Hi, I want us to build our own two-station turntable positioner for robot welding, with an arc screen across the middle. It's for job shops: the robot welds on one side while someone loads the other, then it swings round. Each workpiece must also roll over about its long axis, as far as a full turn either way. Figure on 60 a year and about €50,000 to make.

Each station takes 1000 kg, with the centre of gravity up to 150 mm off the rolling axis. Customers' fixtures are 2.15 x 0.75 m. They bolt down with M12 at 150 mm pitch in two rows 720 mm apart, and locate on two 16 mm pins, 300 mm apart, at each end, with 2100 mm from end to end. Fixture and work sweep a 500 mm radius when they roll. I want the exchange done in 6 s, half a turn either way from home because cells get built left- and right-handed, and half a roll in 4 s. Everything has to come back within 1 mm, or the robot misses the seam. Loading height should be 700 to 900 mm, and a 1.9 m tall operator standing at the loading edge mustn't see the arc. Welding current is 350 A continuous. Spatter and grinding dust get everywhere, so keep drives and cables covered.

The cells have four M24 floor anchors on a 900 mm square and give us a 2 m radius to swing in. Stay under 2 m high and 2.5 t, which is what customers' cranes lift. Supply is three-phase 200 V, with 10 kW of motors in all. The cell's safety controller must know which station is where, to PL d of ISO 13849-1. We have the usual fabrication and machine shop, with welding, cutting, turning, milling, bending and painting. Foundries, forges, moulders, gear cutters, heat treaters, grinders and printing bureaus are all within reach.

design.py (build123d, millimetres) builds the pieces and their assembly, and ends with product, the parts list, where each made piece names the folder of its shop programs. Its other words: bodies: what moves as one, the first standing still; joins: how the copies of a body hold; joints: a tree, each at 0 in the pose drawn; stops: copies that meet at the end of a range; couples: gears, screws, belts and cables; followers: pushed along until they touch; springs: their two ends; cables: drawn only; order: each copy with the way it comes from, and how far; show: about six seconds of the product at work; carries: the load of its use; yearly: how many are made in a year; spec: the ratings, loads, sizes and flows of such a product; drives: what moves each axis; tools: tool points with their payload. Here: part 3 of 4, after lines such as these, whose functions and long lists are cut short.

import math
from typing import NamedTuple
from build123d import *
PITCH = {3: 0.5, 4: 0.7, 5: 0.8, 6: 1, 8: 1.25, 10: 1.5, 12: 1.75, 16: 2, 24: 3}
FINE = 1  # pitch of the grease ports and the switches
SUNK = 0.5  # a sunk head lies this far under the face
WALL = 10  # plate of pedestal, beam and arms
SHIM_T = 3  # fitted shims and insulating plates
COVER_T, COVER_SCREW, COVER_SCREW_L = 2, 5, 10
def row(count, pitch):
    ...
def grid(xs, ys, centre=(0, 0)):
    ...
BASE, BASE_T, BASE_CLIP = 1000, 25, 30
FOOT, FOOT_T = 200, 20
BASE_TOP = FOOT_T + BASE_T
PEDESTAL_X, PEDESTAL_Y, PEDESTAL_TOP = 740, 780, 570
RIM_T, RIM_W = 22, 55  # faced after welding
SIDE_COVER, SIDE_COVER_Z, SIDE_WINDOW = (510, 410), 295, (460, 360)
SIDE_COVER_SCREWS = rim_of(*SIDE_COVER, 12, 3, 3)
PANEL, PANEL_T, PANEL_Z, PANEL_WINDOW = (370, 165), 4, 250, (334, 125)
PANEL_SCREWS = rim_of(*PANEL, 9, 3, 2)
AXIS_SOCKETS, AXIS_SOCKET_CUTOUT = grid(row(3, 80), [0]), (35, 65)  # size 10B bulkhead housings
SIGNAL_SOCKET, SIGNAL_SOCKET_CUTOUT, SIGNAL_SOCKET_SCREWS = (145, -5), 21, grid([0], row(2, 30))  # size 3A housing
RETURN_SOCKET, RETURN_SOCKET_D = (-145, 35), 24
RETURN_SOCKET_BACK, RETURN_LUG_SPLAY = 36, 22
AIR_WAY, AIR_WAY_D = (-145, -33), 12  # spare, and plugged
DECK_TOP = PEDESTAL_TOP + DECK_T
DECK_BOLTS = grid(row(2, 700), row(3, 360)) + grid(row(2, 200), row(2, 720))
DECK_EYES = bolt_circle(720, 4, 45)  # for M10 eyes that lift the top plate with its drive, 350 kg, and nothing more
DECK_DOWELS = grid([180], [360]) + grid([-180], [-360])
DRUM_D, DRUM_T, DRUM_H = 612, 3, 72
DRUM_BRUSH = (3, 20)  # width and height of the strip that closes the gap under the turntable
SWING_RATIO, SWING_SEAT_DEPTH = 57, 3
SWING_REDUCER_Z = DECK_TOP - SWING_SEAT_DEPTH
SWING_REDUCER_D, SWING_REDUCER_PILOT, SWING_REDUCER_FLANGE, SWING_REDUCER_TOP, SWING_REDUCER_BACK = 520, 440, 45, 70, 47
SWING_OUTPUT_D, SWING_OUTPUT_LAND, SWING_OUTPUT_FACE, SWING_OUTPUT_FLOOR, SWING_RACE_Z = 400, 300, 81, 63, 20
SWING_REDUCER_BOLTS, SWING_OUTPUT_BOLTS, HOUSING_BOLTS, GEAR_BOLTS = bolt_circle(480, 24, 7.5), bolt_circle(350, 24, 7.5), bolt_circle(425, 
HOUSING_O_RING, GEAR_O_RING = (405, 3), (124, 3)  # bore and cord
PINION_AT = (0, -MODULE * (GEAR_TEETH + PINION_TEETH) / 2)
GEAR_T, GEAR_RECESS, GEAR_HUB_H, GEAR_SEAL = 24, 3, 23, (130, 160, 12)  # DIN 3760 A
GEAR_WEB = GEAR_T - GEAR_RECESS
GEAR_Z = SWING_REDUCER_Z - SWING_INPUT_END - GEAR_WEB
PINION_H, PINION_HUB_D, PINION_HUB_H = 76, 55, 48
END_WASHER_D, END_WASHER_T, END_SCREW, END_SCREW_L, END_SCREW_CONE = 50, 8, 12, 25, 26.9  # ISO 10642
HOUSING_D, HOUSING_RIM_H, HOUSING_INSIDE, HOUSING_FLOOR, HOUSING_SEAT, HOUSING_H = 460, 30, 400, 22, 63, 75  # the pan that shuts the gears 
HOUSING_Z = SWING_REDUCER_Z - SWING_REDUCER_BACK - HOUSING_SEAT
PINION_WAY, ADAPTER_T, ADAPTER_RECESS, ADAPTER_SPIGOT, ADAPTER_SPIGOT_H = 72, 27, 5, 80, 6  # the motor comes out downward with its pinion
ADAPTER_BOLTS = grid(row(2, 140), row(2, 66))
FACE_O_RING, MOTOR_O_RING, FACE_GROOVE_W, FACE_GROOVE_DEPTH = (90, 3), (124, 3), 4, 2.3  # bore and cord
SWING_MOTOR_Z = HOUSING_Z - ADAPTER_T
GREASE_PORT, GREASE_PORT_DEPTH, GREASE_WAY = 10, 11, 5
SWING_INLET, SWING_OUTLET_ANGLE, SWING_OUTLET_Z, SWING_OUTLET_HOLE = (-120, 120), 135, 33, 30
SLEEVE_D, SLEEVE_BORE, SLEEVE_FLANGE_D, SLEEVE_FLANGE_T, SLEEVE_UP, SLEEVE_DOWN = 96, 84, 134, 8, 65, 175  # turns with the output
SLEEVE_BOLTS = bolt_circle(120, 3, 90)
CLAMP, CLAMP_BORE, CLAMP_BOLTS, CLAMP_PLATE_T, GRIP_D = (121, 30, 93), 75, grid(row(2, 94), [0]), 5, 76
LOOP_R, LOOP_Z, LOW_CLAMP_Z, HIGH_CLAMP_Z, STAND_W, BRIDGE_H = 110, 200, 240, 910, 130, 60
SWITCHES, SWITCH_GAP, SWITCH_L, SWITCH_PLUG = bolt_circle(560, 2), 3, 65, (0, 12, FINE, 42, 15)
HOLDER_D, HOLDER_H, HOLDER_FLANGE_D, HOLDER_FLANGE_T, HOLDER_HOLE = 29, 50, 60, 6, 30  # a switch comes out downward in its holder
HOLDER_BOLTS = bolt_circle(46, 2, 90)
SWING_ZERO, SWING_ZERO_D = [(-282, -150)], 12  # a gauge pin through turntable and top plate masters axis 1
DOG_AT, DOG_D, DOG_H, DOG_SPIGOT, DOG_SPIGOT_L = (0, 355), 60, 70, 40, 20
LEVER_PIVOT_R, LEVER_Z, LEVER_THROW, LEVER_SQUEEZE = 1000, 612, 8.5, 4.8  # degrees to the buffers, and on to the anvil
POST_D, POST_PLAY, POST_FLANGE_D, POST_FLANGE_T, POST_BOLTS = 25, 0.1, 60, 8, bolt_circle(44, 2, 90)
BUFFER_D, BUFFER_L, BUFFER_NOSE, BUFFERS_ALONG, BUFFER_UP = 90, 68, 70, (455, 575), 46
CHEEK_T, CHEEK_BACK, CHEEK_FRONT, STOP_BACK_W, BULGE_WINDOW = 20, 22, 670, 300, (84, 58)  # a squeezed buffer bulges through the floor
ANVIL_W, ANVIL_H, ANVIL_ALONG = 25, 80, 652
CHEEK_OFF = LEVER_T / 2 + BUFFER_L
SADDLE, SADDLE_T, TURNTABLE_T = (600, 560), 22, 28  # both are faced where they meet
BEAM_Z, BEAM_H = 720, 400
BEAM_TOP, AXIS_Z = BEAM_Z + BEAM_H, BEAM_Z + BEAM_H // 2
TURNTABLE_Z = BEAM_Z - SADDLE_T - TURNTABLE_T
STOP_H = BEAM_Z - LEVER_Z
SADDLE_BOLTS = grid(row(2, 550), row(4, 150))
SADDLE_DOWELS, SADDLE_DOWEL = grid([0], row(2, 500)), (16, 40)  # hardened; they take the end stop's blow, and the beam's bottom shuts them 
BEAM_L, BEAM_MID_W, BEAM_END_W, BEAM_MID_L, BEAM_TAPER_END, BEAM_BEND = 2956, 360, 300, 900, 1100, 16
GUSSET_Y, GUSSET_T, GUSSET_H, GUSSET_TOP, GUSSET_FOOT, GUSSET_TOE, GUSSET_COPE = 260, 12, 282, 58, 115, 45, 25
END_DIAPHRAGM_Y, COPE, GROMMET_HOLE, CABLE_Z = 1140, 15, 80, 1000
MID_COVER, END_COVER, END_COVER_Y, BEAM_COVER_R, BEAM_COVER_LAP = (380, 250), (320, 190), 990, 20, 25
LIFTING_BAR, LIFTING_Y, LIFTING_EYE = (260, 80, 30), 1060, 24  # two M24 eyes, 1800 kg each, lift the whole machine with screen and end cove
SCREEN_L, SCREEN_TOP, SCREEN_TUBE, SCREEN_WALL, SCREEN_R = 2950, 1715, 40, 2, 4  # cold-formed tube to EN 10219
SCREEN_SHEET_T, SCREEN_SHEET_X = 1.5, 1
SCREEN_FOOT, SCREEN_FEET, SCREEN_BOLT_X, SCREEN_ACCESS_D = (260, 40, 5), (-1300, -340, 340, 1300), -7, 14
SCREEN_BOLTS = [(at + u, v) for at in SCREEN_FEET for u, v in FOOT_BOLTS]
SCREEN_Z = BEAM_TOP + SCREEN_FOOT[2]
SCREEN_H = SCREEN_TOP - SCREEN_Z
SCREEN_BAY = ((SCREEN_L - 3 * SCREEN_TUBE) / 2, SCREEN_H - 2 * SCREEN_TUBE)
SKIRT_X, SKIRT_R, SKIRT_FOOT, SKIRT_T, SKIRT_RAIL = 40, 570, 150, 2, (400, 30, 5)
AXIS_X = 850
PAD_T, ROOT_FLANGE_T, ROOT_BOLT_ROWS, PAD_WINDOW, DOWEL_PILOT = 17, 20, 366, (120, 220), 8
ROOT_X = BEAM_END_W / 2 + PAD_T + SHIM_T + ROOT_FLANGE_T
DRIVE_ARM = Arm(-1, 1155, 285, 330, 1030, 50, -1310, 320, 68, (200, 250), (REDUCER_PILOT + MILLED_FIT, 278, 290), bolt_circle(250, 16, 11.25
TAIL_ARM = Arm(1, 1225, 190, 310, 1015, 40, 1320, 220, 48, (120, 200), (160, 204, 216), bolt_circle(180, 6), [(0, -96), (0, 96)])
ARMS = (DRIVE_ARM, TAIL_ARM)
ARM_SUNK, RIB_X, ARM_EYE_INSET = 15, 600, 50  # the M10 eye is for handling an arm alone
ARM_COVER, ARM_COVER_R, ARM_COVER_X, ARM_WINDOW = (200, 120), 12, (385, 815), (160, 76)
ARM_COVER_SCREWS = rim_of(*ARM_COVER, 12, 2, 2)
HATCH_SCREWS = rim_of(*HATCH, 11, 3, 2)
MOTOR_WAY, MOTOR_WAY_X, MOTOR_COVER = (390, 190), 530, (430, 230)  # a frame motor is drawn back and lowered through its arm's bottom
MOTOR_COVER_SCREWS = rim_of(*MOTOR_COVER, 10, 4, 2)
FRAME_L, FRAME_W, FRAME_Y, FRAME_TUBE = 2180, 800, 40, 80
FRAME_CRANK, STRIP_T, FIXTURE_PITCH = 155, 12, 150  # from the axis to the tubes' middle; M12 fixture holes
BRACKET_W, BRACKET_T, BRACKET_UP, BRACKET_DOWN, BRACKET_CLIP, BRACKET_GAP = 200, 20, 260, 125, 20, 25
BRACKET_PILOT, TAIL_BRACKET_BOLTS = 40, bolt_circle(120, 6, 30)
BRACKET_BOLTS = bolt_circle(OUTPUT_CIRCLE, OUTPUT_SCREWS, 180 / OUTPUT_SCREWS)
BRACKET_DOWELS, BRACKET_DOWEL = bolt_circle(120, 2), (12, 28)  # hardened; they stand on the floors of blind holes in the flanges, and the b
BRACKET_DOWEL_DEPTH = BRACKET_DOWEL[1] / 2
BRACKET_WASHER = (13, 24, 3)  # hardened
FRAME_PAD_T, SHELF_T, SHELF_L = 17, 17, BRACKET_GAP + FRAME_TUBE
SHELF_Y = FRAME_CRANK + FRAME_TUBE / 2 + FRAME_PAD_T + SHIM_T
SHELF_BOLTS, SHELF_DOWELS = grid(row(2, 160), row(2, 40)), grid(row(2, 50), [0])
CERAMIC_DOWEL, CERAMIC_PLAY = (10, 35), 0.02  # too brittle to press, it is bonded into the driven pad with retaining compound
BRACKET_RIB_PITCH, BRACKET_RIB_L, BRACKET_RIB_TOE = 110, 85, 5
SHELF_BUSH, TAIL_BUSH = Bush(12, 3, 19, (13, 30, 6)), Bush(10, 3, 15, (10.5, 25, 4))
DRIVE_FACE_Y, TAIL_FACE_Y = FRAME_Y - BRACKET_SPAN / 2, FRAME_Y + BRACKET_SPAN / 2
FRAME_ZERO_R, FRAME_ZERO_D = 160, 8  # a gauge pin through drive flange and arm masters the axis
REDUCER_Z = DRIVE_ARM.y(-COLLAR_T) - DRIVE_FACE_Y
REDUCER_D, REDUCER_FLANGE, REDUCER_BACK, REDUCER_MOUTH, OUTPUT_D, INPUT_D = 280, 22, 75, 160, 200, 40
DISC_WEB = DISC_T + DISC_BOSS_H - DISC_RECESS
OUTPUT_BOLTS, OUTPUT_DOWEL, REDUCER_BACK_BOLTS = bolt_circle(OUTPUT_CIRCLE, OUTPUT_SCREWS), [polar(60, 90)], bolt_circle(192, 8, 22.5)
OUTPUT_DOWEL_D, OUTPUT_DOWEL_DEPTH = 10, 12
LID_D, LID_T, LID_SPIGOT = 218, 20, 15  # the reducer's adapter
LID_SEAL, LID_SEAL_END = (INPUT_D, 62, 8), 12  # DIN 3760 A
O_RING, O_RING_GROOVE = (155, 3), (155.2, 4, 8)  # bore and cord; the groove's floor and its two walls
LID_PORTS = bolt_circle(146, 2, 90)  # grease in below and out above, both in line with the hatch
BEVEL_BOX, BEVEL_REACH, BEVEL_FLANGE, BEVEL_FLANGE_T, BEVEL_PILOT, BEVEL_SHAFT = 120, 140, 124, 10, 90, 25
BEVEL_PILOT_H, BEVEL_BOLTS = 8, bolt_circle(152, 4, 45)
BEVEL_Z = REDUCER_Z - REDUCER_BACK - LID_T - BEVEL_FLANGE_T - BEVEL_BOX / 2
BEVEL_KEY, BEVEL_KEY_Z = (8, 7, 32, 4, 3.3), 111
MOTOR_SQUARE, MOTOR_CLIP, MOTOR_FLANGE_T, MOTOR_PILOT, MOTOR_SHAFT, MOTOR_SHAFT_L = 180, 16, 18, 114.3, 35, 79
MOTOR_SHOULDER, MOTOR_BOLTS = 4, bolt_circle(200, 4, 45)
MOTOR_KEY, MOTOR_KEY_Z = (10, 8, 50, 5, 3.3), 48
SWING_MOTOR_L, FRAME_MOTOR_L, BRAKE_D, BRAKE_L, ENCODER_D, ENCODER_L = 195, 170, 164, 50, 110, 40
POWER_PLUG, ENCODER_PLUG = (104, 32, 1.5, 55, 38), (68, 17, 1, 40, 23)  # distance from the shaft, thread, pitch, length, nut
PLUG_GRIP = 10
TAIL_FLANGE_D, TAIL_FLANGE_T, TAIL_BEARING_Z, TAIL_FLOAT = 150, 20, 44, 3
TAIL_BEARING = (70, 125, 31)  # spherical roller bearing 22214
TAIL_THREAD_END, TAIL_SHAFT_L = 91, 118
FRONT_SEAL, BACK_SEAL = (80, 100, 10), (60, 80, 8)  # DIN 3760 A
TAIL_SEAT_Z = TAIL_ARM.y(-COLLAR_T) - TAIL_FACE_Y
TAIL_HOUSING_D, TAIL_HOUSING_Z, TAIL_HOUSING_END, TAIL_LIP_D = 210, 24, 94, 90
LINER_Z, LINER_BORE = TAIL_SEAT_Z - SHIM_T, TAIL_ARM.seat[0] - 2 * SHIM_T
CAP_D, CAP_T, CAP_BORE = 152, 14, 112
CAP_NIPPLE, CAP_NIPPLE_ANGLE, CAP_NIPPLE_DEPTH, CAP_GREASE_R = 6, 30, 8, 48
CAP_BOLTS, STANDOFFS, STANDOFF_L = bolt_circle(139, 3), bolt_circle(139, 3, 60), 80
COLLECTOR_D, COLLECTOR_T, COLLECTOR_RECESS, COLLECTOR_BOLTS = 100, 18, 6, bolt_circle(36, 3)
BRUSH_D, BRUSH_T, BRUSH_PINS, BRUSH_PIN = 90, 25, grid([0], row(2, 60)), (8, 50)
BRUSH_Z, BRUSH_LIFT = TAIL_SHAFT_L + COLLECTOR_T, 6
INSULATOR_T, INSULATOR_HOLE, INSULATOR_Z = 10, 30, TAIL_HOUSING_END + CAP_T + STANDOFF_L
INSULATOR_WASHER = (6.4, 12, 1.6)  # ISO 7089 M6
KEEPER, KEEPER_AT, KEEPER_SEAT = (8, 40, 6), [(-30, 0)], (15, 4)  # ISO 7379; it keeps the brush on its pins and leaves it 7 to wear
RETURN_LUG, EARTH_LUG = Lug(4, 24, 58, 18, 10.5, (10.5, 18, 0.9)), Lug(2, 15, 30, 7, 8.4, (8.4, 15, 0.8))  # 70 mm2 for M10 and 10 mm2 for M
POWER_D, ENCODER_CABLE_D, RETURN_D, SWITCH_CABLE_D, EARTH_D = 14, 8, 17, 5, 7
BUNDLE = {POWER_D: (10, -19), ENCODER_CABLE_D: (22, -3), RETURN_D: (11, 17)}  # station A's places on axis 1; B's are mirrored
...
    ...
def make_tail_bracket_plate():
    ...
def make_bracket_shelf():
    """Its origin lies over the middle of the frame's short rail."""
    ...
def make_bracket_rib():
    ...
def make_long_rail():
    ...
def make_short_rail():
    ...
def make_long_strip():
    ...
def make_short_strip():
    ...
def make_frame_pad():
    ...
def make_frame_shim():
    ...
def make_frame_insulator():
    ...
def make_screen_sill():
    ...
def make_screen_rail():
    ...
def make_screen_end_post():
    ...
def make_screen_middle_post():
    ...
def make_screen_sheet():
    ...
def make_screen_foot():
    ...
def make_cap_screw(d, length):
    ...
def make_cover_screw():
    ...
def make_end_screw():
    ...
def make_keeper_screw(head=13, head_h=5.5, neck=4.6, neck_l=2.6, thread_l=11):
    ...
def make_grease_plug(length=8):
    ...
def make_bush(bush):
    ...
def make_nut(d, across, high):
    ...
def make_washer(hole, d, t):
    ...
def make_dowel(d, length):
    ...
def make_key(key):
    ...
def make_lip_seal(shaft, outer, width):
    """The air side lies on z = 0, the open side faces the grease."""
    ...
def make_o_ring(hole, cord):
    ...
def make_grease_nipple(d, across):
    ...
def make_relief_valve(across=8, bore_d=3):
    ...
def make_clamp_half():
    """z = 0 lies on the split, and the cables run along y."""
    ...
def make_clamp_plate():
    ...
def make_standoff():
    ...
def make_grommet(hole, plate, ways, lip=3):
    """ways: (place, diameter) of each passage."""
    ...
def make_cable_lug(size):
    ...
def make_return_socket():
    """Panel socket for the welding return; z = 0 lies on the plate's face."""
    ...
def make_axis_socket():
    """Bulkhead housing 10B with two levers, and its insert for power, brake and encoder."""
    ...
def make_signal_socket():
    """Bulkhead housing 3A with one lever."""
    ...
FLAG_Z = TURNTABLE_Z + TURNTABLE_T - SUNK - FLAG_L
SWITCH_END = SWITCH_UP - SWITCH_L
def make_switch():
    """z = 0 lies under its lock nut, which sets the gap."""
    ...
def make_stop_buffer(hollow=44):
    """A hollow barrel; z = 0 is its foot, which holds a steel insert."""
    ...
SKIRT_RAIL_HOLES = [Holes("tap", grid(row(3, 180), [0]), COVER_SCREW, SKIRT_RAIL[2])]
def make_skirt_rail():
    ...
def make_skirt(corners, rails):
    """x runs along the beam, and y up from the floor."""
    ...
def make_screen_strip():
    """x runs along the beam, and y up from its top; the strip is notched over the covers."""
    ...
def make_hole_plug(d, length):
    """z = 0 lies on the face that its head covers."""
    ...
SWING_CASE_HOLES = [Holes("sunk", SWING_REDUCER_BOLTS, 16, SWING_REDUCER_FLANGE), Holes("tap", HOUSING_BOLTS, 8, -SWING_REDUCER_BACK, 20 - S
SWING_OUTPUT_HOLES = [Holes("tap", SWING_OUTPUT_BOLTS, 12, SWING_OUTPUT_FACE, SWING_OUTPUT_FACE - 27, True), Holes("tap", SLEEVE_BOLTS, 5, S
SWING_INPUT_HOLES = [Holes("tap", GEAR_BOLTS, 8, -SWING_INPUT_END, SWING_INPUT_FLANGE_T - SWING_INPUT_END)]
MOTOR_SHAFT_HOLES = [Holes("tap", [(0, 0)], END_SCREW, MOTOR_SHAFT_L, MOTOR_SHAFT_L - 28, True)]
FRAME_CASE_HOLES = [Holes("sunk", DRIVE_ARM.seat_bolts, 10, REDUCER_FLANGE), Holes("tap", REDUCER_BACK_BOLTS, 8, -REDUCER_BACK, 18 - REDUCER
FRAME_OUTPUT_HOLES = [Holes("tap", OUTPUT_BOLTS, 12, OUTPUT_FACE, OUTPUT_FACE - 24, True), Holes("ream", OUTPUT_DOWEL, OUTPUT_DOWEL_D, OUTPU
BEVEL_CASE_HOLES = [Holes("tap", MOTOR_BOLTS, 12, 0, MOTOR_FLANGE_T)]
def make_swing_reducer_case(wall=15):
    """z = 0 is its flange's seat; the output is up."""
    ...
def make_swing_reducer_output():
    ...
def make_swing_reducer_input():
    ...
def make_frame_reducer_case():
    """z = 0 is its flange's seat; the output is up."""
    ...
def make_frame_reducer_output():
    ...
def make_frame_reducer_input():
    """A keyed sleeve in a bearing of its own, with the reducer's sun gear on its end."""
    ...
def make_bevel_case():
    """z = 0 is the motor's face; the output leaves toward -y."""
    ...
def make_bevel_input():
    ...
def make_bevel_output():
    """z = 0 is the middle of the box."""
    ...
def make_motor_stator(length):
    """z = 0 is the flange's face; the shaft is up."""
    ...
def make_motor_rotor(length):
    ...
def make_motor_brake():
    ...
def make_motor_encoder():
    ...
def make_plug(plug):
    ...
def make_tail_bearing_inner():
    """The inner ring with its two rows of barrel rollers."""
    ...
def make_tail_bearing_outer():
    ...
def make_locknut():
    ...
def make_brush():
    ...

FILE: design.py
# ---------------------------------------------------------------- where the pieces sit
X, Y, Z = Vector(1, 0, 0), Vector(0, 1, 0), Vector(0, 0, 1)
OVER = Rot(180, 0, 0)
ALONG_BEAM = Rot(0, 0, 90)
STATIONS = [Location(), Pos(0, 0, 2 * AXIS_Z) * Rot(0, 180, 0)]  # B is A turned over, so its fixture face is up
SIDES = (1, -1)


def facing(origin, way):
    """An upright frame whose z points that way."""
    return Plane(origin, x_dir=Z.cross(way), z_dir=way).location


def both(*frames):
    return [station * frame for station in STATIONS for frame in frames]


def on(frames, places=((0, 0),), z=0, turn=Location()):
    return [frame * Pos(x, y, z) * turn for frame in (frames if isinstance(frames, list) else [frames]) for x, y in places]


def spot(frame, x=0, y=0, z=0):
    return (frame * Pos(x, y, z)).position


def set_at(places, piece):
    return [place * piece for place in places]


def cross_plate(arm, x, y=None):
    return facing((x, arm.middle if y is None else y, AXIS_Z), X)


def side_plate(arm, across):
    return facing((AXIS_X, arm.y(across + WALL / 2) + WALL / 2, AXIS_Z), -Y)


def flat_plates(arm, level):
    """level 1 is the top of both stations' arms, -1 the bottom."""
    return [station * Pos(AXIS_X, arm.middle, AXIS_Z + s * level * (arm.depth / 2 - ARM_SUNK - WALL / 2) - WALL / 2) for station, s in zip(STATIONS, SIDES)]


def arm_deck(arm):
    return AXIS_Z + arm.depth / 2 - ARM_SUNK


def ribs(arm):
    return [facing((s * RIB_X - WALL / 2, arm.middle, arm_deck(arm) + ARM_SUNK / 2), X) for s in SIDES]


def corners(arm):
    return both(Plane((arm.tip - arm.corner / 2, arm.y(arm.width - arm.corner / 2), AXIS_Z), x_dir=Z, z_dir=(-1, -arm.out, 0)).location)


def flanges(arm):
    return both(facing((ROOT_X, arm.root, AXIS_Z), -X))


def pads(arm):
    return both(cross_plate(arm, BEAM_END_W / 2, arm.root))


FRONT = facing((PEDESTAL_X / 2 - WALL, 0, PANEL_Z), X)
PANEL_AT = FRONT * Pos(0, 0, WALL)
PEDESTAL_SIDES = [facing((0, s * (PEDESTAL_Y / 2 - WALL), SIDE_COVER_Z), s * Y) for s in (-1, 1)]
RETURN_LUG_AT = PANEL_AT * Pos(*RETURN_SOCKET, PANEL_T - RETURN_SOCKET_BACK - RETURN_LUG.t)
RETURN_LUGS = [RETURN_LUG_AT * Rot(0, 0, 90 - RETURN_LUG_SPLAY), RETURN_LUG_AT * Rot(0, 0, 90 + RETURN_LUG_SPLAY) * OVER]
FLOOR, DECK_AT = Location(), Pos(0, 0, DECK_TOP)
SWING_REDUCER, HOUSING_AT, SWING_MOTOR = Pos(0, 0, SWING_REDUCER_Z), Pos(0, 0, HOUSING_Z), Pos(*PINION_AT, SWING_MOTOR_Z)
GEAR_AT, SLEEVE_AT = Pos(0, 0, GEAR_Z) * Rot(0, 0, 180), SWING_REDUCER * Pos(0, 0, SWING_OUTPUT_FLOOR)
STOP = Pos(0, -LEVER_PIVOT_R, LEVER_Z) * ALONG_BEAM
STOP_FLOOR = STOP * Pos(0, 0, -WALL)
CHEEKS = [STOP * Rot(0, 0, s * LEVER_THROW) * Pos(0, s * (CHEEK_OFF + CHEEK_T / 2) + CHEEK_T / 2) * Rot(90, 0, 0) for s in SIDES]
BUFFERS = [STOP * Rot(0, 0, s * LEVER_THROW) * Pos(along, s * CHEEK_OFF, BUFFER_UP) * Rot(s * 90, 0, 0) for s in SIDES for along in BUFFERS_ALONG]
ANVILS = [STOP * Rot(0, 0, s * LEVER_THROW) * Pos(ANVIL_ALONG, s * CHEEK_OFF, BUFFER_UP) * Rot(90 - s * 90, 0, 0) * Rot(0, 0, -90) for s in SIDES]
CLAMPS = [facing((0, 2 * LOOP_R, LOW_CLAMP_Z), -Y), facing((0, 0, HIGH_CLAMP_Z), Y)]
CARRIERS = on(CLAMPS, z=-CLAMP[2] / 2 - WALL)
GRIPS = [Pos(0, 2 * LOOP_R, LOW_CLAMP_Z + CLAMP[1] / 2) * OVER, Pos(0, 0, HIGH_CLAMP_Z - CLAMP[1] / 2)]
BEAM_DECK = Pos(0, 0, BEAM_TOP) * ALONG_BEAM
HOLDERS = on(FLOOR, SWITCHES, PEDESTAL_TOP)
SWITCH_PLUGS = on(HOLDERS, z=HOLDER_H + SWITCH_END)
EARTH_LUGS = [Pos(*BASE_EARTHS[0], BASE_TOP), Pos(*BASE_EARTHS[1], BASE_TOP) * Rot(0, 0, 180), ALONG_BEAM * Pos(*BEAM_EARTH, BEAM_Z + WALL)]
GRIP_WAYS = [*(((s * x, y), d) for d, (x, y) in BUNDLE.items() for s in SIDES), (EARTH_WAY, EARTH_D)]  # as the cables stretch them
MID_DIAPHRAGMS, END_DIAPHRAGMS = ([facing((0, s * y - WALL / 2, AXIS_Z), Y) for s in (-1, 1)] for y in (GUSSET_Y, END_DIAPHRAGM_Y))
ARM_COVERS = [Pos(s * x, arm.middle, arm_deck(arm)) for arm in ARMS for s in SIDES for x in ARM_COVER_X]
HATCHES = [place for arm in ARMS for place in both(facing((arm.hatch_x, arm.y(arm.width), AXIS_Z), arm.out * Y))]
MOTOR_COVERS = [Pos(s * MOTOR_WAY_X, DRIVE_ARM.root, 2 * AXIS_Z - arm_deck(DRIVE_ARM)) * OVER for s in SIDES]
DRIVEN, IDLE = both(facing((AXIS_X, DRIVE_FACE_Y, AXIS_Z), Y)), both(facing((AXIS_X, TAIL_FACE_Y, AXIS_Z), Y))
REDUCERS, LIDS, BEVELS = on(DRIVEN, z=REDUCER_Z), on(DRIVEN, z=REDUCER_Z - REDUCER_BACK), on(DRIVEN, z=BEVEL_Z)
LID_INLETS, LID_OUTLETS = ([lid * Pos(*port, -LID_T) * OVER for lid, port in zip(LIDS, ports)] for ports in (LID_PORTS[::-1], LID_PORTS))
FRAME_MOTORS = [Plane((s * (AXIS_X - BEVEL_REACH), DRIVE_FACE_Y + BEVEL_Z, AXIS_Z), x_dir=Z, z_dir=s * X).location for s in SIDES]
MOTORS = [(SWING_MOTOR, SWING_MOTOR_L), *((place, FRAME_MOTOR_L) for place in FRAME_MOTORS)]
POWER_PLUGS = [place * Pos(POWER_PLUG[0], 0, -length - 35) for place, length in MOTORS]
ENCODER_PLUGS = [place * Pos(ENCODER_PLUG[0], 0, -length - BRAKE_L - 25) for place, length in MOTORS]
BRUSH_LUGS = on(IDLE, z=BRUSH_Z + BRUSH_T)
TAIL_BUSHES = on(IDLE, TAIL_ARM.seat_bolts, TAIL_HOUSING_Z, OVER)
BRACKETS = both(facing((AXIS_X, DRIVE_FACE_Y, AXIS_Z), Y), facing((AXIS_X, TAIL_FACE_Y, AXIS_Z), -Y))
BRACKET_WASHERS = [place for bracket, bolts in zip(BRACKETS, len(STATIONS) * [BRACKET_BOLTS, TAIL_BRACKET_BOLTS]) for place in on(bracket, bolts, BRACKET_T)]
SHELVES = on(BRACKETS, [(0, SHELF_Y)], BRACKET_T + BRACKET_GAP + FRAME_TUBE / 2, Rot(-90, 0, 0))
SHELF_BUSHES = on(SHELVES, SHELF_BOLTS, SHELF_T)
FRAME_AT = Pos(AXIS_X, FRAME_Y, AXIS_Z + FRAME_CRANK)
LONG_RAILS = both(*[FRAME_AT * Rot(0, 0, a) * Pos(0, (FRAME_TUBE - FRAME_W) / 2) for a in (90, 270)])
SHORT_RAILS = both(*[FRAME_AT * Rot(0, 0, a) * Pos(0, (FRAME_TUBE - FRAME_L) / 2) for a in (0, 180)])
SCREEN_AT = Pos(0, 0, SCREEN_Z + SCREEN_H / 2) * ALONG_BEAM
SKIRT_AT = facing((SKIRT_X + SKIRT_RAIL[2], 0, 0), X)
SKIRT_NEAR, SKIRT_FAR = SKIRT_R + SKIRT_RAIL[0] / 2, (BEAM_L - SKIRT_RAIL[0]) / 2
STOP_UNDER, STOP_END = LEVER_Z - WALL, STOP_BACK_X - LEVER_PIVOT_R
SKIRT_RAILS = [facing((SKIRT_X, y, z - SKIRT_RAIL[1] / 2), X) for y, z in ((SKIRT_NEAR, BEAM_Z), (SKIRT_FAR, BEAM_Z), (-SKIRT_FAR, BEAM_Z), (-SKIRT_NEAR, STOP_UNDER))]
TAIL_SKIRT = [(SKIRT_R, SKIRT_FOOT), (BEAM_L / 2, SKIRT_FOOT), (BEAM_L / 2, BEAM_Z), (SKIRT_R, BEAM_Z)]
DRIVE_SKIRT = [(-SKIRT_R, SKIRT_FOOT), (-SKIRT_R, STOP_UNDER), (STOP_END, STOP_UNDER), (STOP_END, BEAM_Z), (-BEAM_L / 2, BEAM_Z), (-BEAM_L / 2, SKIRT_FOOT)]  # cut round the end stop's box
COVER_SCREWS = [*on(PANEL_AT, PANEL_SCREWS, PANEL_T), *on(PEDESTAL_SIDES, SIDE_COVER_SCREWS, WALL + COVER_T), *on(BEAM_DECK, BEAM_TOP_HOLES[0].places, COVER_T),
                *on(ARM_COVERS, ARM_COVER_SCREWS, COVER_T), *on(HATCHES, HATCH_SCREWS, COVER_T), *on(MOTOR_COVERS, MOTOR_COVER_SCREWS, COVER_T),
                *on(SKIRT_RAILS, SKIRT_RAIL_HOLES[0].places, SKIRT_RAIL[2] + SKIRT_T)]

# ISO 4762 screws by their use: thread, length, places. Class 12.9 in the drives, the tail housings and the brackets' plates, 8.8 elsewhere; threadlocker on all that have no lock washer.
# The bracket screws get 125 N m, which is 65 kN. The bushed screws get only 75 N m (39 kN) in the shelves and 40 N m (25 kN) in the tail housings: about 70 MPa on the laminate.
SCREWS = {
    "Clamp screw": (6, 110, on(CLAMPS, CLAMP_BOLTS, CLAMP[2] / 2 + CLAMP_PLATE_T)),
    "Earth screw": (8, 12, on(EARTH_LUGS, z=EARTH_LUG.grip)),
    "Socket screw": (4, 8, on(PANEL_AT, PANEL_HOLES[0].places, PANEL_T + 4)),
    "Signal socket screw": (3, 6, on(PANEL_AT, PANEL_HOLES[1].places, PANEL_T + 3)),
    "Sleeve screw": (5, 16, on(SLEEVE_AT, SLEEVE_BOLTS, SLEEVE_FLANGE_T)),
    "Holder screw": (6, 16, on(HOLDERS, HOLDER_BOLTS, -HOLDER_FLANGE_T, OVER)),
    "Swing reducer screw": (16, 50, on(SWING_REDUCER, SWING_REDUCER_BOLTS, SWING_REDUCER_FLANGE - 16 - SUNK)),
    "Centre gear screw": (8, 25, on(GEAR_AT, GEAR_BOLTS, 8 + SUNK, OVER)),
    "Housing screw": (8, 80, on(HOUSING_AT, HOUSING_BOLTS, 0, OVER)),
    "Motor adapter screw": (8, 30, on(SWING_MOTOR, ADAPTER_BOLTS, 8 + SUNK, OVER)),
    "Motor screw": (12, 35, on([place for place, _ in MOTORS], MOTOR_BOLTS, -MOTOR_FLANGE_T, OVER)),
    "Top plate screw": (16, 25, on(DECK_AT, DECK_BOLTS, -16 - SUNK)),
    # These three only shut M10 holes against dust.
    "Top plate eye screw": (10, 16, on(DECK_AT, DECK_EYES)),
    "Arm eye screw": (10, 16, [Pos(s * (arm.tip - ARM_EYE_INSET), arm.middle, arm_deck(arm)) for arm in ARMS for s in SIDES]),
    "Arm tip screw": (10, 16, [p for arm in ARMS for p in on(both(cross_plate(arm, arm.tip - WALL)), arm.tip_holes, WALL)]),
    "Turntable screw": (12, 35, on(FLOOR, SWING_OUTPUT_BOLTS, TURNTABLE_Z + TURNTABLE_T - 12 - SUNK)),
    "Post screw": (6, 16, on(STOP_FLOOR, POST_BOLTS, -POST_FLANGE_T, OVER)),
    "Buffer screw": (12, 35, on(BUFFERS, z=-CHEEK_T, turn=OVER)),
    "Saddle screw": (12, 30, on(FLOOR, SADDLE_BOLTS, BEAM_Z - 12 - SUNK)),
    "Arm screw": (12, 25, [p for arm in ARMS for p in on(pads(arm), arm.bolts, PAD_T + SHIM_T + ROOT_FLANGE_T - 12 - SUNK)]),
    "Reducer adapter screw": (8, 35, on(LIDS, REDUCER_BACK_BOLTS, -LID_T, OVER)),
    "Frame reducer screw": (10, 40, on(REDUCERS, DRIVE_ARM.seat_bolts, REDUCER_FLANGE - 10 - SUNK)),
    "Gearbox screw": (8, 20, on(LIDS, BEVEL_BOLTS, -LID_T - BEVEL_FLANGE_T, OVER)),
    "Drive flange screw": (12, 30, on(DRIVEN, OUTPUT_BOLTS, -12 - SUNK)),
    "Tail cap screw": (6, 25, on(IDLE, CAP_BOLTS, TAIL_HOUSING_END + CAP_T)),
    "Collector screw": (6, 25, on(IDLE, COLLECTOR_BOLTS, BRUSH_Z - 6 - SUNK)),
    "Lug screw": (10, 16, on(BRUSH_LUGS, z=RETURN_LUG.grip)),
    "Insulator screw": (6, 20, on(IDLE, STANDOFFS, INSULATOR_Z + INSULATOR_T + INSULATOR_WASHER[2])),
    "Tail housing screw": (10, 40, on(TAIL_BUSHES, z=TAIL_BUSH.grip)),
    "Bracket screw": (12, 40, on(BRACKET_WASHERS, z=BRACKET_WASHER[2])),
    "Shelf screw": (12, 45, on(SHELF_BUSHES, z=SHELF_BUSH.grip)),
    "Screen screw": (8, 16, on(BEAM_DECK, SCREEN_BOLTS, SCREEN_FOOT[2] + SCREEN_WALL)),
}
# Dowels: diameter, length, places. The steel ones are ISO 2338 or, hardened, ISO 8734, m6 in H7, and the brush pins are grooved; they are drawn plain at their size
DOWELS = {
    "Top plate dowel": (12, 32, on(FLOOR, DECK_DOWELS, PEDESTAL_TOP - RIM_T)),
    "Saddle dowel": (*SADDLE_DOWEL, on(FLOOR, SADDLE_DOWELS, TURNTABLE_Z + TURNTABLE_T - SADDLE_DOWEL[1] / 2)),
    "Arm dowel": (10, 40, [p for arm in ARMS for p in on(pads(arm), arm.dowels)]),
    "Drive flange dowel": (OUTPUT_DOWEL_D, 2 * OUTPUT_DOWEL_DEPTH, on(DRIVEN, OUTPUT_DOWEL, -DISC_WEB - OUTPUT_DOWEL_DEPTH)),
    "Bracket dowel": (*BRACKET_DOWEL, on(BRACKETS, BRACKET_DOWELS, -BRACKET_DOWEL_DEPTH)),
    "Ceramic dowel": (CERAMIC_DOWEL[0] - CERAMIC_PLAY, CERAMIC_DOWEL[1], on(SHELVES[::2], SHELF_DOWELS, SHELF_T - CERAMIC_DOWEL[1])),
    "Shelf dowel": (10, 35, on(SHELVES[1::2], SHELF_DOWELS, SHELF_T - 35)),
    "Brush pin": (*BRUSH_PIN, on(IDLE, BRUSH_PINS, INSULATOR_Z + INSULATOR_T - BRUSH_PIN[1])),
}


def screws(name):
    d, length, places = SCREWS[name]
    return set_at(places, make_cap_screw(d, length))


def dowels(name):
    d, length, places = DOWELS[name]
    return set_at(places, make_dowel(d, length))


def key_in(frames, key, shaft, z):
    return set_at(on(frames, [(shaft / 2 - key[3], 0)], z, Rot(0, 90, 0)), make_key(key))


if __name__ == "__main__":
    assembly = Compound(children=[
        *set_at([Rot(0, 0, a) * Pos((BASE - FOOT) / 2, (BASE - FOOT) / 2) for a in range(0, 360, 90)], make_foot_pad()),  # Foot pad
        Pos(0, 0, FOOT_T) * make_base_plate(),  # Base plate-1
        FRONT * make_pedestal_front(),  # Pedestal front-1
        Rot(0, 0, 180) * FRONT * make_pedestal_back(),  # Pedestal back-1
        *set_at(PEDESTAL_SIDES, make_pedestal_side()),  # Pedestal side
        Pos(0, 0, PEDESTAL_TOP - RIM_T) * make_pedestal_rim(),  # Pedestal rim-1
        *set_at(on(PEDESTAL_SIDES, z=WALL), make_side_cover()),  # Side cover
        PANEL_AT * make_connector_plate(),  # Connector plate-1
        *set_at(on(PANEL_AT, AXIS_SOCKETS, PANEL_T), make_axis_socket()),  # Axis socket
        PANEL_AT * Pos(*SIGNAL_SOCKET, PANEL_T) * make_signal_socket(),  # Signal socket-1
        PANEL_AT * Pos(*RETURN_SOCKET, PANEL_T) * make_return_socket(),  # Return socket-1
        PANEL_AT * Pos(*RETURN_SOCKET) * OVER * make_nut(RETURN_SOCKET_D, 30, 6),  # Socket nut-1
        *set_at(RETURN_LUGS + BRUSH_LUGS, make_cable_lug(RETURN_LUG)),  # Cable lug
        *set_at(EARTH_LUGS, make_cable_lug(EARTH_LUG)),  # Earth lug
        *set_at(on(EARTH_LUGS, z=EARTH_LUG.t), make_washer(*EARTH_LUG.washer)),  # Earth lock washer
        *set_at(on([RETURN_LUG_AT * OVER, *BRUSH_LUGS], z=RETURN_LUG.t), make_washer(*RETURN_LUG.washer)),  # Lug lock washer
        RETURN_LUG_AT * Pos(0, 0, -RETURN_LUG.grip) * OVER * make_nut(10, 16, 8.4),  # Lug nut-1
        PANEL_AT * Pos(*AIR_WAY) * make_grommet(AIR_WAY_D, PANEL_T, [], 1),  # Air grommet-1
        CARRIERS[0] * make_cable_stand(),  # Cable stand-1
        *set_at([place * Rot(0, turn, 0) for place in CLAMPS for turn in (180, 0)], make_clamp_half()),  # Clamp half
        *set_at(on(CLAMPS, z=CLAMP[2] / 2), make_clamp_plate()),  # Clamp plate
        *set_at(GRIPS, make_grommet(GRIP_D, CLAMP[1], GRIP_WAYS)),  # Cable grip

        Pos(0, 0, PEDESTAL_TOP) * make_top_plate(),  # Top plate-1
        DECK_AT * make_drum(),  # Drum-1
        Pos(0, 0, TURNTABLE_Z - DRUM_BRUSH[1]) * make_washer(DRUM_D - 2 * (DRUM_T + DRUM_BRUSH[0]), DRUM_D - 2 * DRUM_T, DRUM_BRUSH[1]),  # Drum brush-1
        DECK_AT * swing_outlet(DRUM_D / 2, -SWING_SEAT_DEPTH) * make_hole_plug(SWING_OUTLET_HOLE, 8),  # Drum plug-1
        DECK_AT * Pos(*SWING_ZERO[0]) * make_hole_plug(SWING_ZERO_D, 15),  # Zero plug-1
        DECK_AT * Pos(*DOG_AT) * make_stop_dog(),  # Stop dog-1
        *set_at(HOLDERS, make_switch_holder()),  # Switch holder
        *set_at(on(HOLDERS, z=HOLDER_H), make_switch()),  # Station switch
        *set_at(SWITCH_PLUGS, make_plug(SWITCH_PLUG)),  # Switch plug
        SWING_REDUCER * make_swing_reducer_case(),  # Swing reducer case-1
        SWING_REDUCER * make_swing_reducer_output(),  # Swing reducer output-1
        SWING_REDUCER * make_swing_reducer_input(),  # Swing reducer input-1
        SLEEVE_AT * make_cable_sleeve(),  # Cable sleeve-1
        GEAR_AT * make_centre_gear(),  # Centre gear-1
        GEAR_AT * Pos(0, 0, GEAR_WEB - FACE_GROOVE_DEPTH / 2) * make_o_ring(*GEAR_O_RING),  # Gear O-ring-1
        HOUSING_AT * make_drive_housing(),  # Drive housing-1
        HOUSING_AT * Pos(0, 0, HOUSING_SEAT - FACE_GROOVE_DEPTH / 2) * make_o_ring(*HOUSING_O_RING),  # Housing O-ring-1
        HOUSING_AT * Pos(0, 0, GEAR_SEAL_Z) * make_lip_seal(*GEAR_SEAL),  # Input seal-1
        *set_at([HOUSING_AT * Pos(*SWING_INLET) * OVER, *LID_INLETS], make_grease_nipple(GREASE_PORT, 11)),  # Grease nipple
        *set_at([swing_outlet(SWING_REDUCER_D / 2, SWING_REDUCER_Z), *LID_OUTLETS], make_grease_plug()),  # Grease plug
        SWING_MOTOR * make_motor_adapter(),  # Motor adapter-1
        SWING_MOTOR * Pos(0, 0, ADAPTER_T - FACE_GROOVE_DEPTH / 2) * make_o_ring(*FACE_O_RING),  # Face O-ring-1
        SWING_MOTOR * Pos(0, 0, FACE_GROOVE_DEPTH / 2) * make_o_ring(*MOTOR_O_RING),  # Motor O-ring-1
        SWING_MOTOR * Pos(0, 0, MOTOR_SHOULDER) * make_pinion(),  # Pinion-1
        SWING_MOTOR * Pos(0, 0, MOTOR_SHOULDER + PINION_H) * make_end_washer(),  # End washer-1
        SWING_MOTOR * Pos(0, 0, MOTOR_SHOULDER + PINION_H + END_WASHER_T) * make_end_screw(),  # End screw-1
        SWING_MOTOR * make_motor_stator(SWING_MOTOR_L),  # Swing motor stator-1
        SWING_MOTOR * make_motor_rotor(SWING_MOTOR_L),  # Swing motor rotor-1
        SWING_MOTOR * Pos(0, 0, -SWING_MOTOR_L) * make_motor_brake(),  # Swing motor brake-1

        SWING_MOTOR * Pos(0, 0, -SWING_MOTOR_L - BRAKE_L) * make_motor_encoder(),  # Swing motor encoder-1
        *key_in([place for place, _ in MOTORS], MOTOR_KEY, MOTOR_SHAFT, MOTOR_KEY_Z),  # Motor key
        *set_at(POWER_PLUGS, make_plug(POWER_PLUG)),  # Power plug
        *set_at(ENCODER_PLUGS, make_plug(ENCODER_PLUG)),  # Encoder plug

        Pos(0, 0, TURNTABLE_Z) * make_turntable(),  # Turntable-1
        Pos(*SWITCHES[0], FLAG_Z) * make_switch_flag(),  # Switch flag-1
        Pos(0, 0, BEAM_Z - SADDLE_T) * make_saddle(),  # Saddle-1
        *set_at([Rot(0, 0, a) * facing((BEAM_MID_W / 2, s * GUSSET_Y + GUSSET_T / 2, BEAM_Z), -Y) for a in (0, 180) for s in SIDES], make_gusset()),  # Gusset
        Pos(0, 0, BEAM_Z) * ALONG_BEAM * make_beam_bottom(),  # Beam bottom-1
        *set_at(both(facing((0, 0, AXIS_Z), X)), make_beam_side()),  # Beam side
        *set_at(MID_DIAPHRAGMS, make_middle_diaphragm()),  # Middle diaphragm
        *set_at(END_DIAPHRAGMS, make_end_diaphragm()),  # End diaphragm
        CARRIERS[1] * make_cable_bridge(),  # Cable bridge-1
        BEAM_DECK * Pos(0, 0, -WALL) * make_beam_top(),  # Beam top-1
        *set_at(on(FLOOR, grid([0], row(2, 2 * LIFTING_Y)), BEAM_TOP - WALL - LIFTING_BAR[2]), make_lifting_bar()),  # Lifting bar
        *set_at([facing((0, s * BEAM_L / 2, AXIS_Z), s * Y) for s in (-1, 1)], make_beam_end()),  # Beam end
        *set_at(pads(DRIVE_ARM), make_drive_pad()),  # Drive pad
        *set_at(pads(TAIL_ARM), make_tail_pad()),  # Tail pad
        *set_at(on(MID_DIAPHRAGMS + END_DIAPHRAGMS, [(0, CABLE_Z - AXIS_Z)]), make_grommet(GROMMET_HOLE, WALL, [((0, 0), GROMMET_HOLE - 12)])),  # Diaphragm grommet
        BEAM_DECK * make_middle_cover(),  # Middle cover-1
        *set_at(on(BEAM_DECK, grid(row(2, 2 * END_COVER_Y), [0])), make_end_cover()),  # End cover
        *set_at(CHEEKS, make_stop_cheek()),  # Stop cheek
        *set_at(ANVILS, make_stop_anvil()),  # Stop anvil
        STOP * facing((STOP_BACK_X, 0, STOP_H / 2), X) * make_stop_back(),  # Stop back-1
        STOP_FLOOR * make_stop_floor(),  # Stop floor-1
        STOP_FLOOR * make_stop_post(),  # Stop post-1
        STOP * make_stop_lever(),  # Stop lever-1
        *set_at(BUFFERS, make_stop_buffer()),  # Stop buffer
        *set_at(SKIRT_RAILS, make_skirt_rail()),  # Skirt rail
        SKIRT_AT * make_skirt(TAIL_SKIRT, SKIRT_RAILS[:2]),  # Tail skirt-1
        SKIRT_AT * make_skirt(DRIVE_SKIRT, SKIRT_RAILS[2:]),  # Drive skirt-1

        *set_at(on(pads(DRIVE_ARM), z=PAD_T), make_drive_arm_shim()),  # Drive arm shim
        *set_at(flanges(DRIVE_ARM), make_drive_arm_flange()),  # Drive arm flange
        *set_at(both(side_plate(DRIVE_ARM, 0)), make_drive_arm_inner_side()),  # Drive arm inner side
        *set_at(both(side_plate(DRIVE_ARM, DRIVE_ARM.width - WALL)), make_drive_arm_outer_side()),  # Drive arm outer side
        *set_at(corners(DRIVE_ARM), make_drive_arm_corner()),  # Drive arm corner
        *set_at(both(cross_plate(DRIVE_ARM, DRIVE_ARM.tip - WALL)), make_drive_arm_tip()),  # Drive arm tip
        *set_at(flat_plates(DRIVE_ARM, 1), make_drive_arm_top()),  # Drive arm top
        *set_at(flat_plates(DRIVE_ARM, -1), make_drive_arm_bottom()),  # Drive arm bottom
        *set_at([cross_plate(DRIVE_ARM, s * RIB_X - WALL / 2) for s in SIDES], make_drive_arm_diaphragm()),  # Drive arm diaphragm
        *set_at(ribs(DRIVE_ARM), make_drive_arm_rib()),  # Drive arm rib
        *set_at(REDUCERS, make_drive_arm_seat()),  # Drive arm seat
        *set_at(on(both(side_plate(DRIVE_ARM, 0)), ARM_ZERO_HOLES[0].places, turn=OVER), make_hole_plug(FRAME_ZERO_D, 8)),  # Arm plug
        *set_at(on(pads(TAIL_ARM), z=PAD_T), make_tail_arm_shim()),  # Tail arm shim
        *set_at(flanges(TAIL_ARM), make_tail_arm_flange()),  # Tail arm flange
        *set_at(both(side_plate(TAIL_ARM, 0)), make_tail_arm_inner_side()),  # Tail arm inner side
        *set_at(both(side_plate(TAIL_ARM, TAIL_ARM.width - WALL)), make_tail_arm_outer_side()),  # Tail arm outer side
        *set_at(corners(TAIL_ARM), make_tail_arm_corner()),  # Tail arm corner
        *set_at(both(cross_plate(TAIL_ARM, TAIL_ARM.tip - WALL)), make_tail_arm_tip()),  # Tail arm tip
        *set_at(flat_plates(TAIL_ARM, 1), make_tail_arm_top()),  # Tail arm top
        *set_at(flat_plates(TAIL_ARM, -1), make_tail_arm_bottom()),  # Tail arm bottom
        *set_at(both(cross_plate(TAIL_ARM, RIB_X - WALL / 2)), make_tail_arm_diaphragm()),  # Tail arm diaphragm
        *set_at(ribs(TAIL_ARM), make_tail_arm_rib()),  # Tail arm rib
        *set_at(on(IDLE, z=TAIL_SEAT_Z, turn=OVER), make_tail_arm_seat()),  # Tail arm seat
        *set_at(ARM_COVERS, make_arm_cover()),  # Arm cover
        *set_at(HATCHES, make_hatch_cover()),  # Hatch cover
        *set_at(MOTOR_COVERS, make_motor_cover()),  # Motor cover

        *set_at(REDUCERS, make_frame_reducer_case()),  # Frame reducer case
        *set_at(REDUCERS, make_frame_reducer_output()),  # Frame reducer output
        *set_at(REDUCERS, make_frame_reducer_input()),  # Frame reducer input
        *set_at(LIDS, make_reducer_adapter()),  # Reducer adapter
        *set_at(on(LIDS, z=sum(O_RING_GROOVE[1:]) / 2), make_o_ring(*O_RING)),  # Adapter O-ring
        *set_at(on(LIDS, z=LID_SEAL_END - LID_SEAL[2]), make_lip_seal(*LID_SEAL)),  # Adapter seal
        *set_at(both(FRAME_MOTORS[0]), make_bevel_case()),  # Gearbox case
        *set_at(FRAME_MOTORS, make_bevel_input()),  # Gearbox input
        *set_at(BEVELS, make_bevel_output()),  # Gearbox output
        *key_in(BEVELS, BEVEL_KEY, BEVEL_SHAFT, BEVEL_KEY_Z),  # Gearbox key
        *set_at(FRAME_MOTORS, make_motor_stator(FRAME_MOTOR_L)),  # Frame motor stator
        *set_at(FRAME_MOTORS, make_motor_rotor(FRAME_MOTOR_L)),  # Frame motor rotor
        *set_at(on(FRAME_MOTORS, z=-FRAME_MOTOR_L), make_motor_brake()),  # Frame motor brake
        *set_at(on(FRAME_MOTORS, z=-FRAME_MOTOR_L - BRAKE_L), make_motor_encoder()),  # Frame motor encoder
        *set_at(DRIVEN, make_drive_flange()),  # Drive flange

        *set_at(IDLE, make_tail_shaft()),  # Tail shaft
        *set_at(IDLE, make_tail_housing()),  # Tail housing
        *set_at(on(IDLE, z=LINER_Z), make_tail_liner()),  # Tail liner
        *set_at(TAIL_BUSHES, make_bush(TAIL_BUSH)),  # Tail bush
        *set_at(on(TAIL_BUSHES, z=TAIL_BUSH.flange), make_washer(*TAIL_BUSH.washer)),  # Tail washer
        *set_at(on(IDLE, z=FRONT_SEAL_END - FRONT_SEAL[2]), make_lip_seal(*FRONT_SEAL)),  # Front seal
        *set_at(on(IDLE, z=TAIL_BEARING_Z), make_tail_bearing_inner()),  # Tail bearing inner
        *set_at(on(IDLE, z=TAIL_BEARING_Z), make_tail_bearing_outer()),  # Tail bearing outer
        *set_at(on(IDLE, z=TAIL_BEARING_Z + TAIL_BEARING[2]), make_locknut()),  # Locknut
        *set_at(on(IDLE, z=TAIL_HOUSING_END), make_tail_cap()),  # Tail cap
        *set_at(on(IDLE, z=TAIL_HOUSING_END, turn=CAP_PORT), make_grease_nipple(CAP_NIPPLE, 7)),  # Bearing nipple
        *set_at(on(IDLE, turn=VALVE_PORT), make_relief_valve()),  # Relief valve
        *set_at(on(IDLE, z=TAIL_HOUSING_END + BACK_SEAL[2] + 1, turn=OVER), make_lip_seal(*BACK_SEAL)),  # Back seal
        *set_at(on(IDLE, z=TAIL_SHAFT_L), make_collector()),  # Collector
        *set_at(on(IDLE, z=BRUSH_Z), make_brush()),  # Brush
        *set_at(on(IDLE, BRUSH_PINS, BRUSH_Z + BRUSH_T), make_brush_spring()),  # Brush spring
        *set_at(on(BRUSH_LUGS, KEEPER_AT), make_keeper_screw()),  # Keeper screw
        *set_at(on(IDLE, STANDOFFS, TAIL_HOUSING_END + CAP_T), make_standoff()),  # Standoff
        *set_at(on(IDLE, z=INSULATOR_Z), make_insulator()),  # Insulator
        *set_at(on(IDLE, STANDOFFS, INSULATOR_Z + INSULATOR_T), make_washer(*INSULATOR_WASHER)),  # Insulator washer

        *set_at(BRACKETS[::2], make_bracket_plate()),  # Bracket plate
        *set_at(BRACKETS[1::2], make_tail_bracket_plate()),  # Tail bracket plate
        *set_at(BRACKET_WASHERS, make_washer(*BRACKET_WASHER)),  # Bracket washer
        *set_at(SHELVES, make_bracket_shelf()),  # Bracket shelf
        *set_at(on(BRACKETS, grid(row(2, BRACKET_RIB_PITCH), [SHELF_Y + SHELF_T], (WALL / 2, 0)), BRACKET_T, Rot(0, -90, 0)), make_bracket_rib()),  # Bracket rib
        *set_at(LONG_RAILS, make_long_rail()),  # Long rail
        *set_at(SHORT_RAILS, make_short_rail()),  # Short rail
        *set_at(on(LONG_RAILS, z=-FRAME_TUBE / 2 - STRIP_T), make_long_strip()),  # Long strip
        *set_at(on(SHORT_RAILS, z=-FRAME_TUBE / 2 - STRIP_T), make_short_strip()),  # Short strip
        *set_at(on(SHORT_RAILS, z=FRAME_TUBE / 2), make_frame_pad()),  # Frame pad
        *set_at(on(SHORT_RAILS[::2], z=FRAME_TUBE / 2 + FRAME_PAD_T), make_frame_insulator()),  # Frame insulator
        *set_at(on(SHORT_RAILS[1::2], z=FRAME_TUBE / 2 + FRAME_PAD_T), make_frame_shim()),  # Frame shim
        *set_at(SHELF_BUSHES, make_bush(SHELF_BUSH)),  # Shelf bush
        *set_at(on(SHELF_BUSHES, z=SHELF_BUSH.flange), make_washer(*SHELF_BUSH.washer)),  # Shelf washer

        *set_at(on(BEAM_DECK, grid(SCREEN_FEET, [0])), make_screen_foot()),  # Screen foot
        SCREEN_AT * Pos(0, 0, (SCREEN_TUBE - SCREEN_H) / 2) * make_screen_sill(),  # Screen sill-1
        SCREEN_AT * OVER * Pos(0, 0, (SCREEN_TUBE - SCREEN_H) / 2) * make_screen_rail(),  # Screen rail-1
        *set_at([SCREEN_AT * Rot(0, a, 0) * Pos(0, 0, (SCREEN_TUBE - SCREEN_L) / 2) for a in (90, -90)], make_screen_end_post()),  # Screen end post
        SCREEN_AT * Rot(0, 90, 0) * make_screen_middle_post(),  # Screen middle post-1
        *set_at(on(facing((SCREEN_SHEET_X, 0, SCREEN_Z + SCREEN_H / 2), X), grid(row(2, SCREEN_BAY[0] + SCREEN_TUBE), [0])), make_screen_sheet()),  # Screen sheet
        facing((SCREEN_TUBE / 2, 0, BEAM_TOP), X) * make_screen_strip(),  # Screen strip-1

        *set_at(COVER_SCREWS, make_cover_screw()),  # Cover screw
        *screws("Clamp screw"),  # Clamp screw
        *screws("Earth screw"),  # Earth screw
        *screws("Socket screw"),  # Socket screw
        *screws("Signal socket screw"),  # Signal socket screw
        *screws("Sleeve screw"),  # Sleeve screw
        *screws("Holder screw"),  # Holder screw
        *screws("Centre gear screw"),  # Centre gear screw
        *screws("Swing reducer screw"),  # Swing reducer screw
        *screws("Motor adapter screw"),  # Motor adapter screw
        *screws("Motor screw"),  # Motor screw
        *screws("Housing screw"),  # Housing screw
        *screws("Top plate screw"),  # Top plate screw
        *screws("Turntable screw"),  # Turntable screw
        *screws("Post screw"),  # Post screw
        *screws("Buffer screw"),  # Buffer screw
        *screws("Saddle screw"),  # Saddle screw
        *screws("Arm screw"),  # Arm screw
        *screws("Reducer adapter screw"),  # Reducer adapter screw
        *screws("Frame reducer screw"),  # Frame reducer screw
        *screws("Gearbox screw"),  # Gearbox screw
        *screws("Drive flange screw"),  # Drive flange screw
        *screws("Tail cap screw"),  # Tail cap screw
        *screws("Collector screw"),  # Collector screw
        *screws("Lug screw"),  # Lug screw
        *screws("Insulator screw"),  # Insulator screw
        *screws("Tail housing screw"),  # Tail housing screw
        *screws("Bracket screw"),  # Bracket screw
        *screws("Shelf screw"),  # Shelf screw
        *screws("Screen screw"),  # Screen screw
        *screws("Top plate eye screw"),  # Top plate eye screw
        *screws("Arm eye screw"),  # Arm eye screw
        *screws("Arm tip screw"),  # Arm tip screw
        *dowels("Top plate dowel"),  # Top plate dowel
        *dowels("Saddle dowel"),  # Saddle dowel
        *dowels("Arm dowel"),  # Arm dowel
        *dowels("Drive flange dowel"),  # Drive flange dowel
        *dowels("Bracket dowel"),  # Bracket dowel
        *dowels("Ceramic dowel"),  # Ceramic dowel
        *dowels("Shelf dowel"),  # Shelf dowel
        *dowels("Brush pin"),  # Brush pin
    ])


# ---------------------------------------------------------------- the product
RED, YELLOW, GREY, BLACK = "#cc1a1e paint", "#e8e428 paint", "#40403e paint", "#161616 paint"
PLATE, SHEET, SHAFT = "mild steel S235", "steel DC01", "steel C45"
ARM_PLATES = ("flange", "inner side", "outer side", "corner", "tip", "top", "bottom", "diaphragm", "rib", "seat")
MADE = [
    (PLATE, BLACK, ["Foot pad", "Base plate", "Bracket plate", "Tail bracket plate", "Bracket shelf", "Bracket rib"]),
    (PLATE, GREY, ["Pedestal front", "Pedestal back", "Pedestal side", "Pedestal rim", "Cable stand"]),
    (PLATE, YELLOW, ["Top plate", "Drum", "Connector plate", "Gusset"]),
    ("structural steel S355", YELLOW, ["Long rail", "Short rail"]),
    (PLATE, YELLOW, ["Long strip", "Short strip", "Frame pad", "Screen foot", "Screen sill", "Screen rail", "Screen end post", "Screen middle post"]),
    (SHEET, YELLOW, ["Side cover", "Middle cover", "End cover", "Arm cover", "Hatch cover", "Motor cover", "Screen sheet"]),
    (SHEET, "bright steel", ["Drive arm shim", "Tail arm shim", "Frame shim"]),
    (PLATE, RED, ["Turntable", "Saddle", "Beam bottom", "Beam side", "Middle diaphragm", "End diaphragm", "Cable bridge", "Beam top", "Lifting bar", "Beam end", "Drive pad", "Tail pad",
                  *(f"{arm} arm {plate}" for arm in ("Drive", "Tail") for plate in ARM_PLATES)]),
    (SHAFT, "blackened steel", ["Drive housing", "Motor adapter", "End washer", "Switch holder", "Switch flag", "Reducer adapter", "Drive flange", "Tail housing", "Tail cap"]),
    ("structural steel S355", RED, ["Stop cheek", "Stop anvil", "Stop back", "Stop floor"]),
    ("structural steel S355", YELLOW, ["Stop dog"]),
    ("alloy steel 42CrMo4", "blackened steel", ["Stop lever", "Stop post"]),  # bought quenched and tempered
    (SHAFT, "bright steel", ["Tail shaft"]),
    ("case-hardening steel 16MnCr5", "bright steel", ["Pinion", "Centre gear"]),
    ("acetal (POM)", "white plastic", ["Cable sleeve"]),
    ("brass C360", "brass", ["Collector"]),
    ("phenolic laminate", "brown plastic", ["Insulator", "Frame insulator", "Tail liner"]),
    ("spring steel", "bright steel", ["Brush spring"]),
]
SWING_GEAR = ("hollow cycloidal reducer 520, 57:1, 4900 N m rated, 12250 N m starting, 24500 N m in an emergency stop, lost motion under 1 arcmin, "
              "angular-contact main bearings for 34 kN m, with seals at its output and round its hollow")
FRAME_GEAR = "cycloidal reducer 280, 171:1, 2000 N m, 10000 N m in an emergency stop, angular-contact main bearings, greased, with output seal and input gear"
BEVEL_GEAR = "spiral bevel gearbox 120, 1:1, 90 N m, with servo flange 180"
SWING_SERVO = "AC servo motor 200 V 4 kW, 2000 rpm, 19.1 N m, with shaft seal, thermal protector, 24 V 44 N m spring brake and multi-turn absolute encoder"
FRAME_SERVO = "AC servo motor 200 V 3 kW, 2000 rpm, 14.3 N m, with thermal protector, 24 V 44 N m spring brake and multi-turn absolute encoder"
ROLLER_BEARING = "spherical roller bearing 22214, 70 x 125 x 31"


def thread(male, d, pitch, start, end, at=(0, 0)):
    return {"male": male, "d": d, "pitch": pitch, "from": [*at, start], "to": [*at, end]}


def tapped(table):
    return [thread(False, h.size, h.pitch, h.face, h.to, at) for h in table if h.kind == "tap" for at in h.places]


def bought(name, grams, finish="bright steel", material="steel", threads=()):
    return {"bought": name, "grams": grams, "finish": finish, "material": material, **({"threads": list(threads)} if threads else {})}


def rubber(name, grams):
    return bought(name, grams, "black rubber", "rubber")


def hardened(name, grams, finish="blackened steel"):
    return bought(name, grams, finish, "hardened steel")


def servo(name, model, stator, rotor):
    return {f"{name} motor stator": bought(model, stator, "black paint"), f"{name} motor rotor": bought(model, rotor, threads=tapped(MOTOR_SHAFT_HOLES)),
            f"{name} motor brake": bought(model, 4500, "black paint", threads=[thread(True, *POWER_PLUG[1:3], -35, -35 - PLUG_GRIP, (POWER_PLUG[0], 0))]),
            f"{name} motor encoder": bought(model, 500, "red plastic", "PA6", [thread(True, *ENCODER_PLUG[1:3], -25, -25 - PLUG_GRIP, (ENCODER_PLUG[0], 0))])}


def key_name(key):
    return "parallel key DIN6885 A {} x {} x {}, steel C45".format(*key)


def seal_name(seal):
    return "rotary shaft seal {} x {} x {}, type A, nbr".format(*seal)


def bush(size, grams):
    return bought(f"flanged insulating bush for M{size.screw}, {size.length} long, flange {size.washer[1]} x {size.flange}, glass-epoxy laminate G11", grams, "green plastic", "phenolic laminate")


OUTLET_THREAD = {"male": False, "d": GREASE_PORT, "pitch": FINE,
                 **{end: list(swing_outlet(SWING_REDUCER_D / 2 - depth, 0).position) for end, depth in (("from", 0), ("to", GREASE_PORT_DEPTH))}}
PIECES = {
    **{name: {"folder": name.lower().replace(" ", "_"), "material": material, "finish": finish} for material, finish, names in MADE for name in names},
    **{name: {"bought": f"ISO4762 M{d}x{length}", "finish": "blackened steel"} for name, (d, length, _) in SCREWS.items()},
    **{name: {"bought": f"ISO2338 {d}x{length}"} for name, (d, length, _) in DOWELS.items()},
    "Cover screw": {"bought": f"ISO7380 M{COVER_SCREW}x{COVER_SCREW_L}"},
    "End screw": {"bought": f"ISO10642 M{END_SCREW}x{END_SCREW_L}"},
    "Bracket washer": hardened("hardened washer EN 14399-6, {} x {} x {}, 300 HV".format(*BRACKET_WASHER), 7.5),
    "Shelf washer": hardened("thick hardened washer DIN 7349, {} x {} x {}, 300 HV".format(*SHELF_BUSH.washer), 27),
    "Tail washer": hardened("thick hardened washer DIN 7349, {} x {} x {}, 300 HV".format(*TAIL_BUSH.washer), 13),
    "Bracket dowel": hardened("hardened dowel pin {} m6 x {} with air flat, steel, ISO 8734".format(*BRACKET_DOWEL), 25, "ground steel"),
    "Saddle dowel": hardened("hardened dowel pin {} m6 x {} with air flat, steel, ISO 8734".format(*SADDLE_DOWEL), 63, "ground steel"),
    "Insulator washer": {"bought": "ISO7089 M6"},
    "Lug nut": {"bought": "ISO4032 M10"},
    "Adapter O-ring": {"bought": "ORING {}x{}".format(*O_RING)},
    "Face O-ring": {"bought": "ORING {}x{}".format(*FACE_O_RING)},
    "Motor O-ring": {"bought": "ORING {}x{}".format(*MOTOR_O_RING)},
    "Housing O-ring": {"bought": "ORING {}x{}".format(*HOUSING_O_RING)},
    "Gear O-ring": {"bought": "ORING {}x{}".format(*GEAR_O_RING)},
    "Ceramic dowel": bought("insulating dowel pin {} f7 x {}, zirconia".format(*CERAMIC_DOWEL), 16, "white ceramic", "ceramic"),
    "Shelf bush": bush(SHELF_BUSH, 4.5),
    "Tail bush": bush(TAIL_BUSH, 3),
    "Keeper screw": bought("shoulder screw {} x {}, M{}, ISO 7379, 12.9".format(*KEEPER), 23, "blackened steel", threads=[thread(True, KEEPER[2], PITCH[KEEPER[2]], -2.6, -11)]),
    "Brush pin": bought("grooved pin ISO 8745 {} x {}, half-length taper grooves".format(*BRUSH_PIN), 19),
    "Swing reducer case": bought(SWING_GEAR, 56000, "blackened steel", threads=[*tapped(SWING_CASE_HOLES), OUTLET_THREAD]),
    "Swing reducer output": bought(SWING_GEAR, 92000, threads=tapped(SWING_OUTPUT_HOLES)),
    "Swing reducer input": bought(SWING_GEAR, 6000, threads=tapped(SWING_INPUT_HOLES)),
    "Frame reducer case": bought(FRAME_GEAR, 10500, "blackened steel", threads=tapped(FRAME_CASE_HOLES)),
    "Frame reducer output": bought(FRAME_GEAR, 16500, threads=tapped(FRAME_OUTPUT_HOLES)),
    "Frame reducer input": bought(FRAME_GEAR, 400),
    "Gearbox case": bought(BEVEL_GEAR, 8000, "grey paint", "cast iron", tapped(BEVEL_CASE_HOLES)),
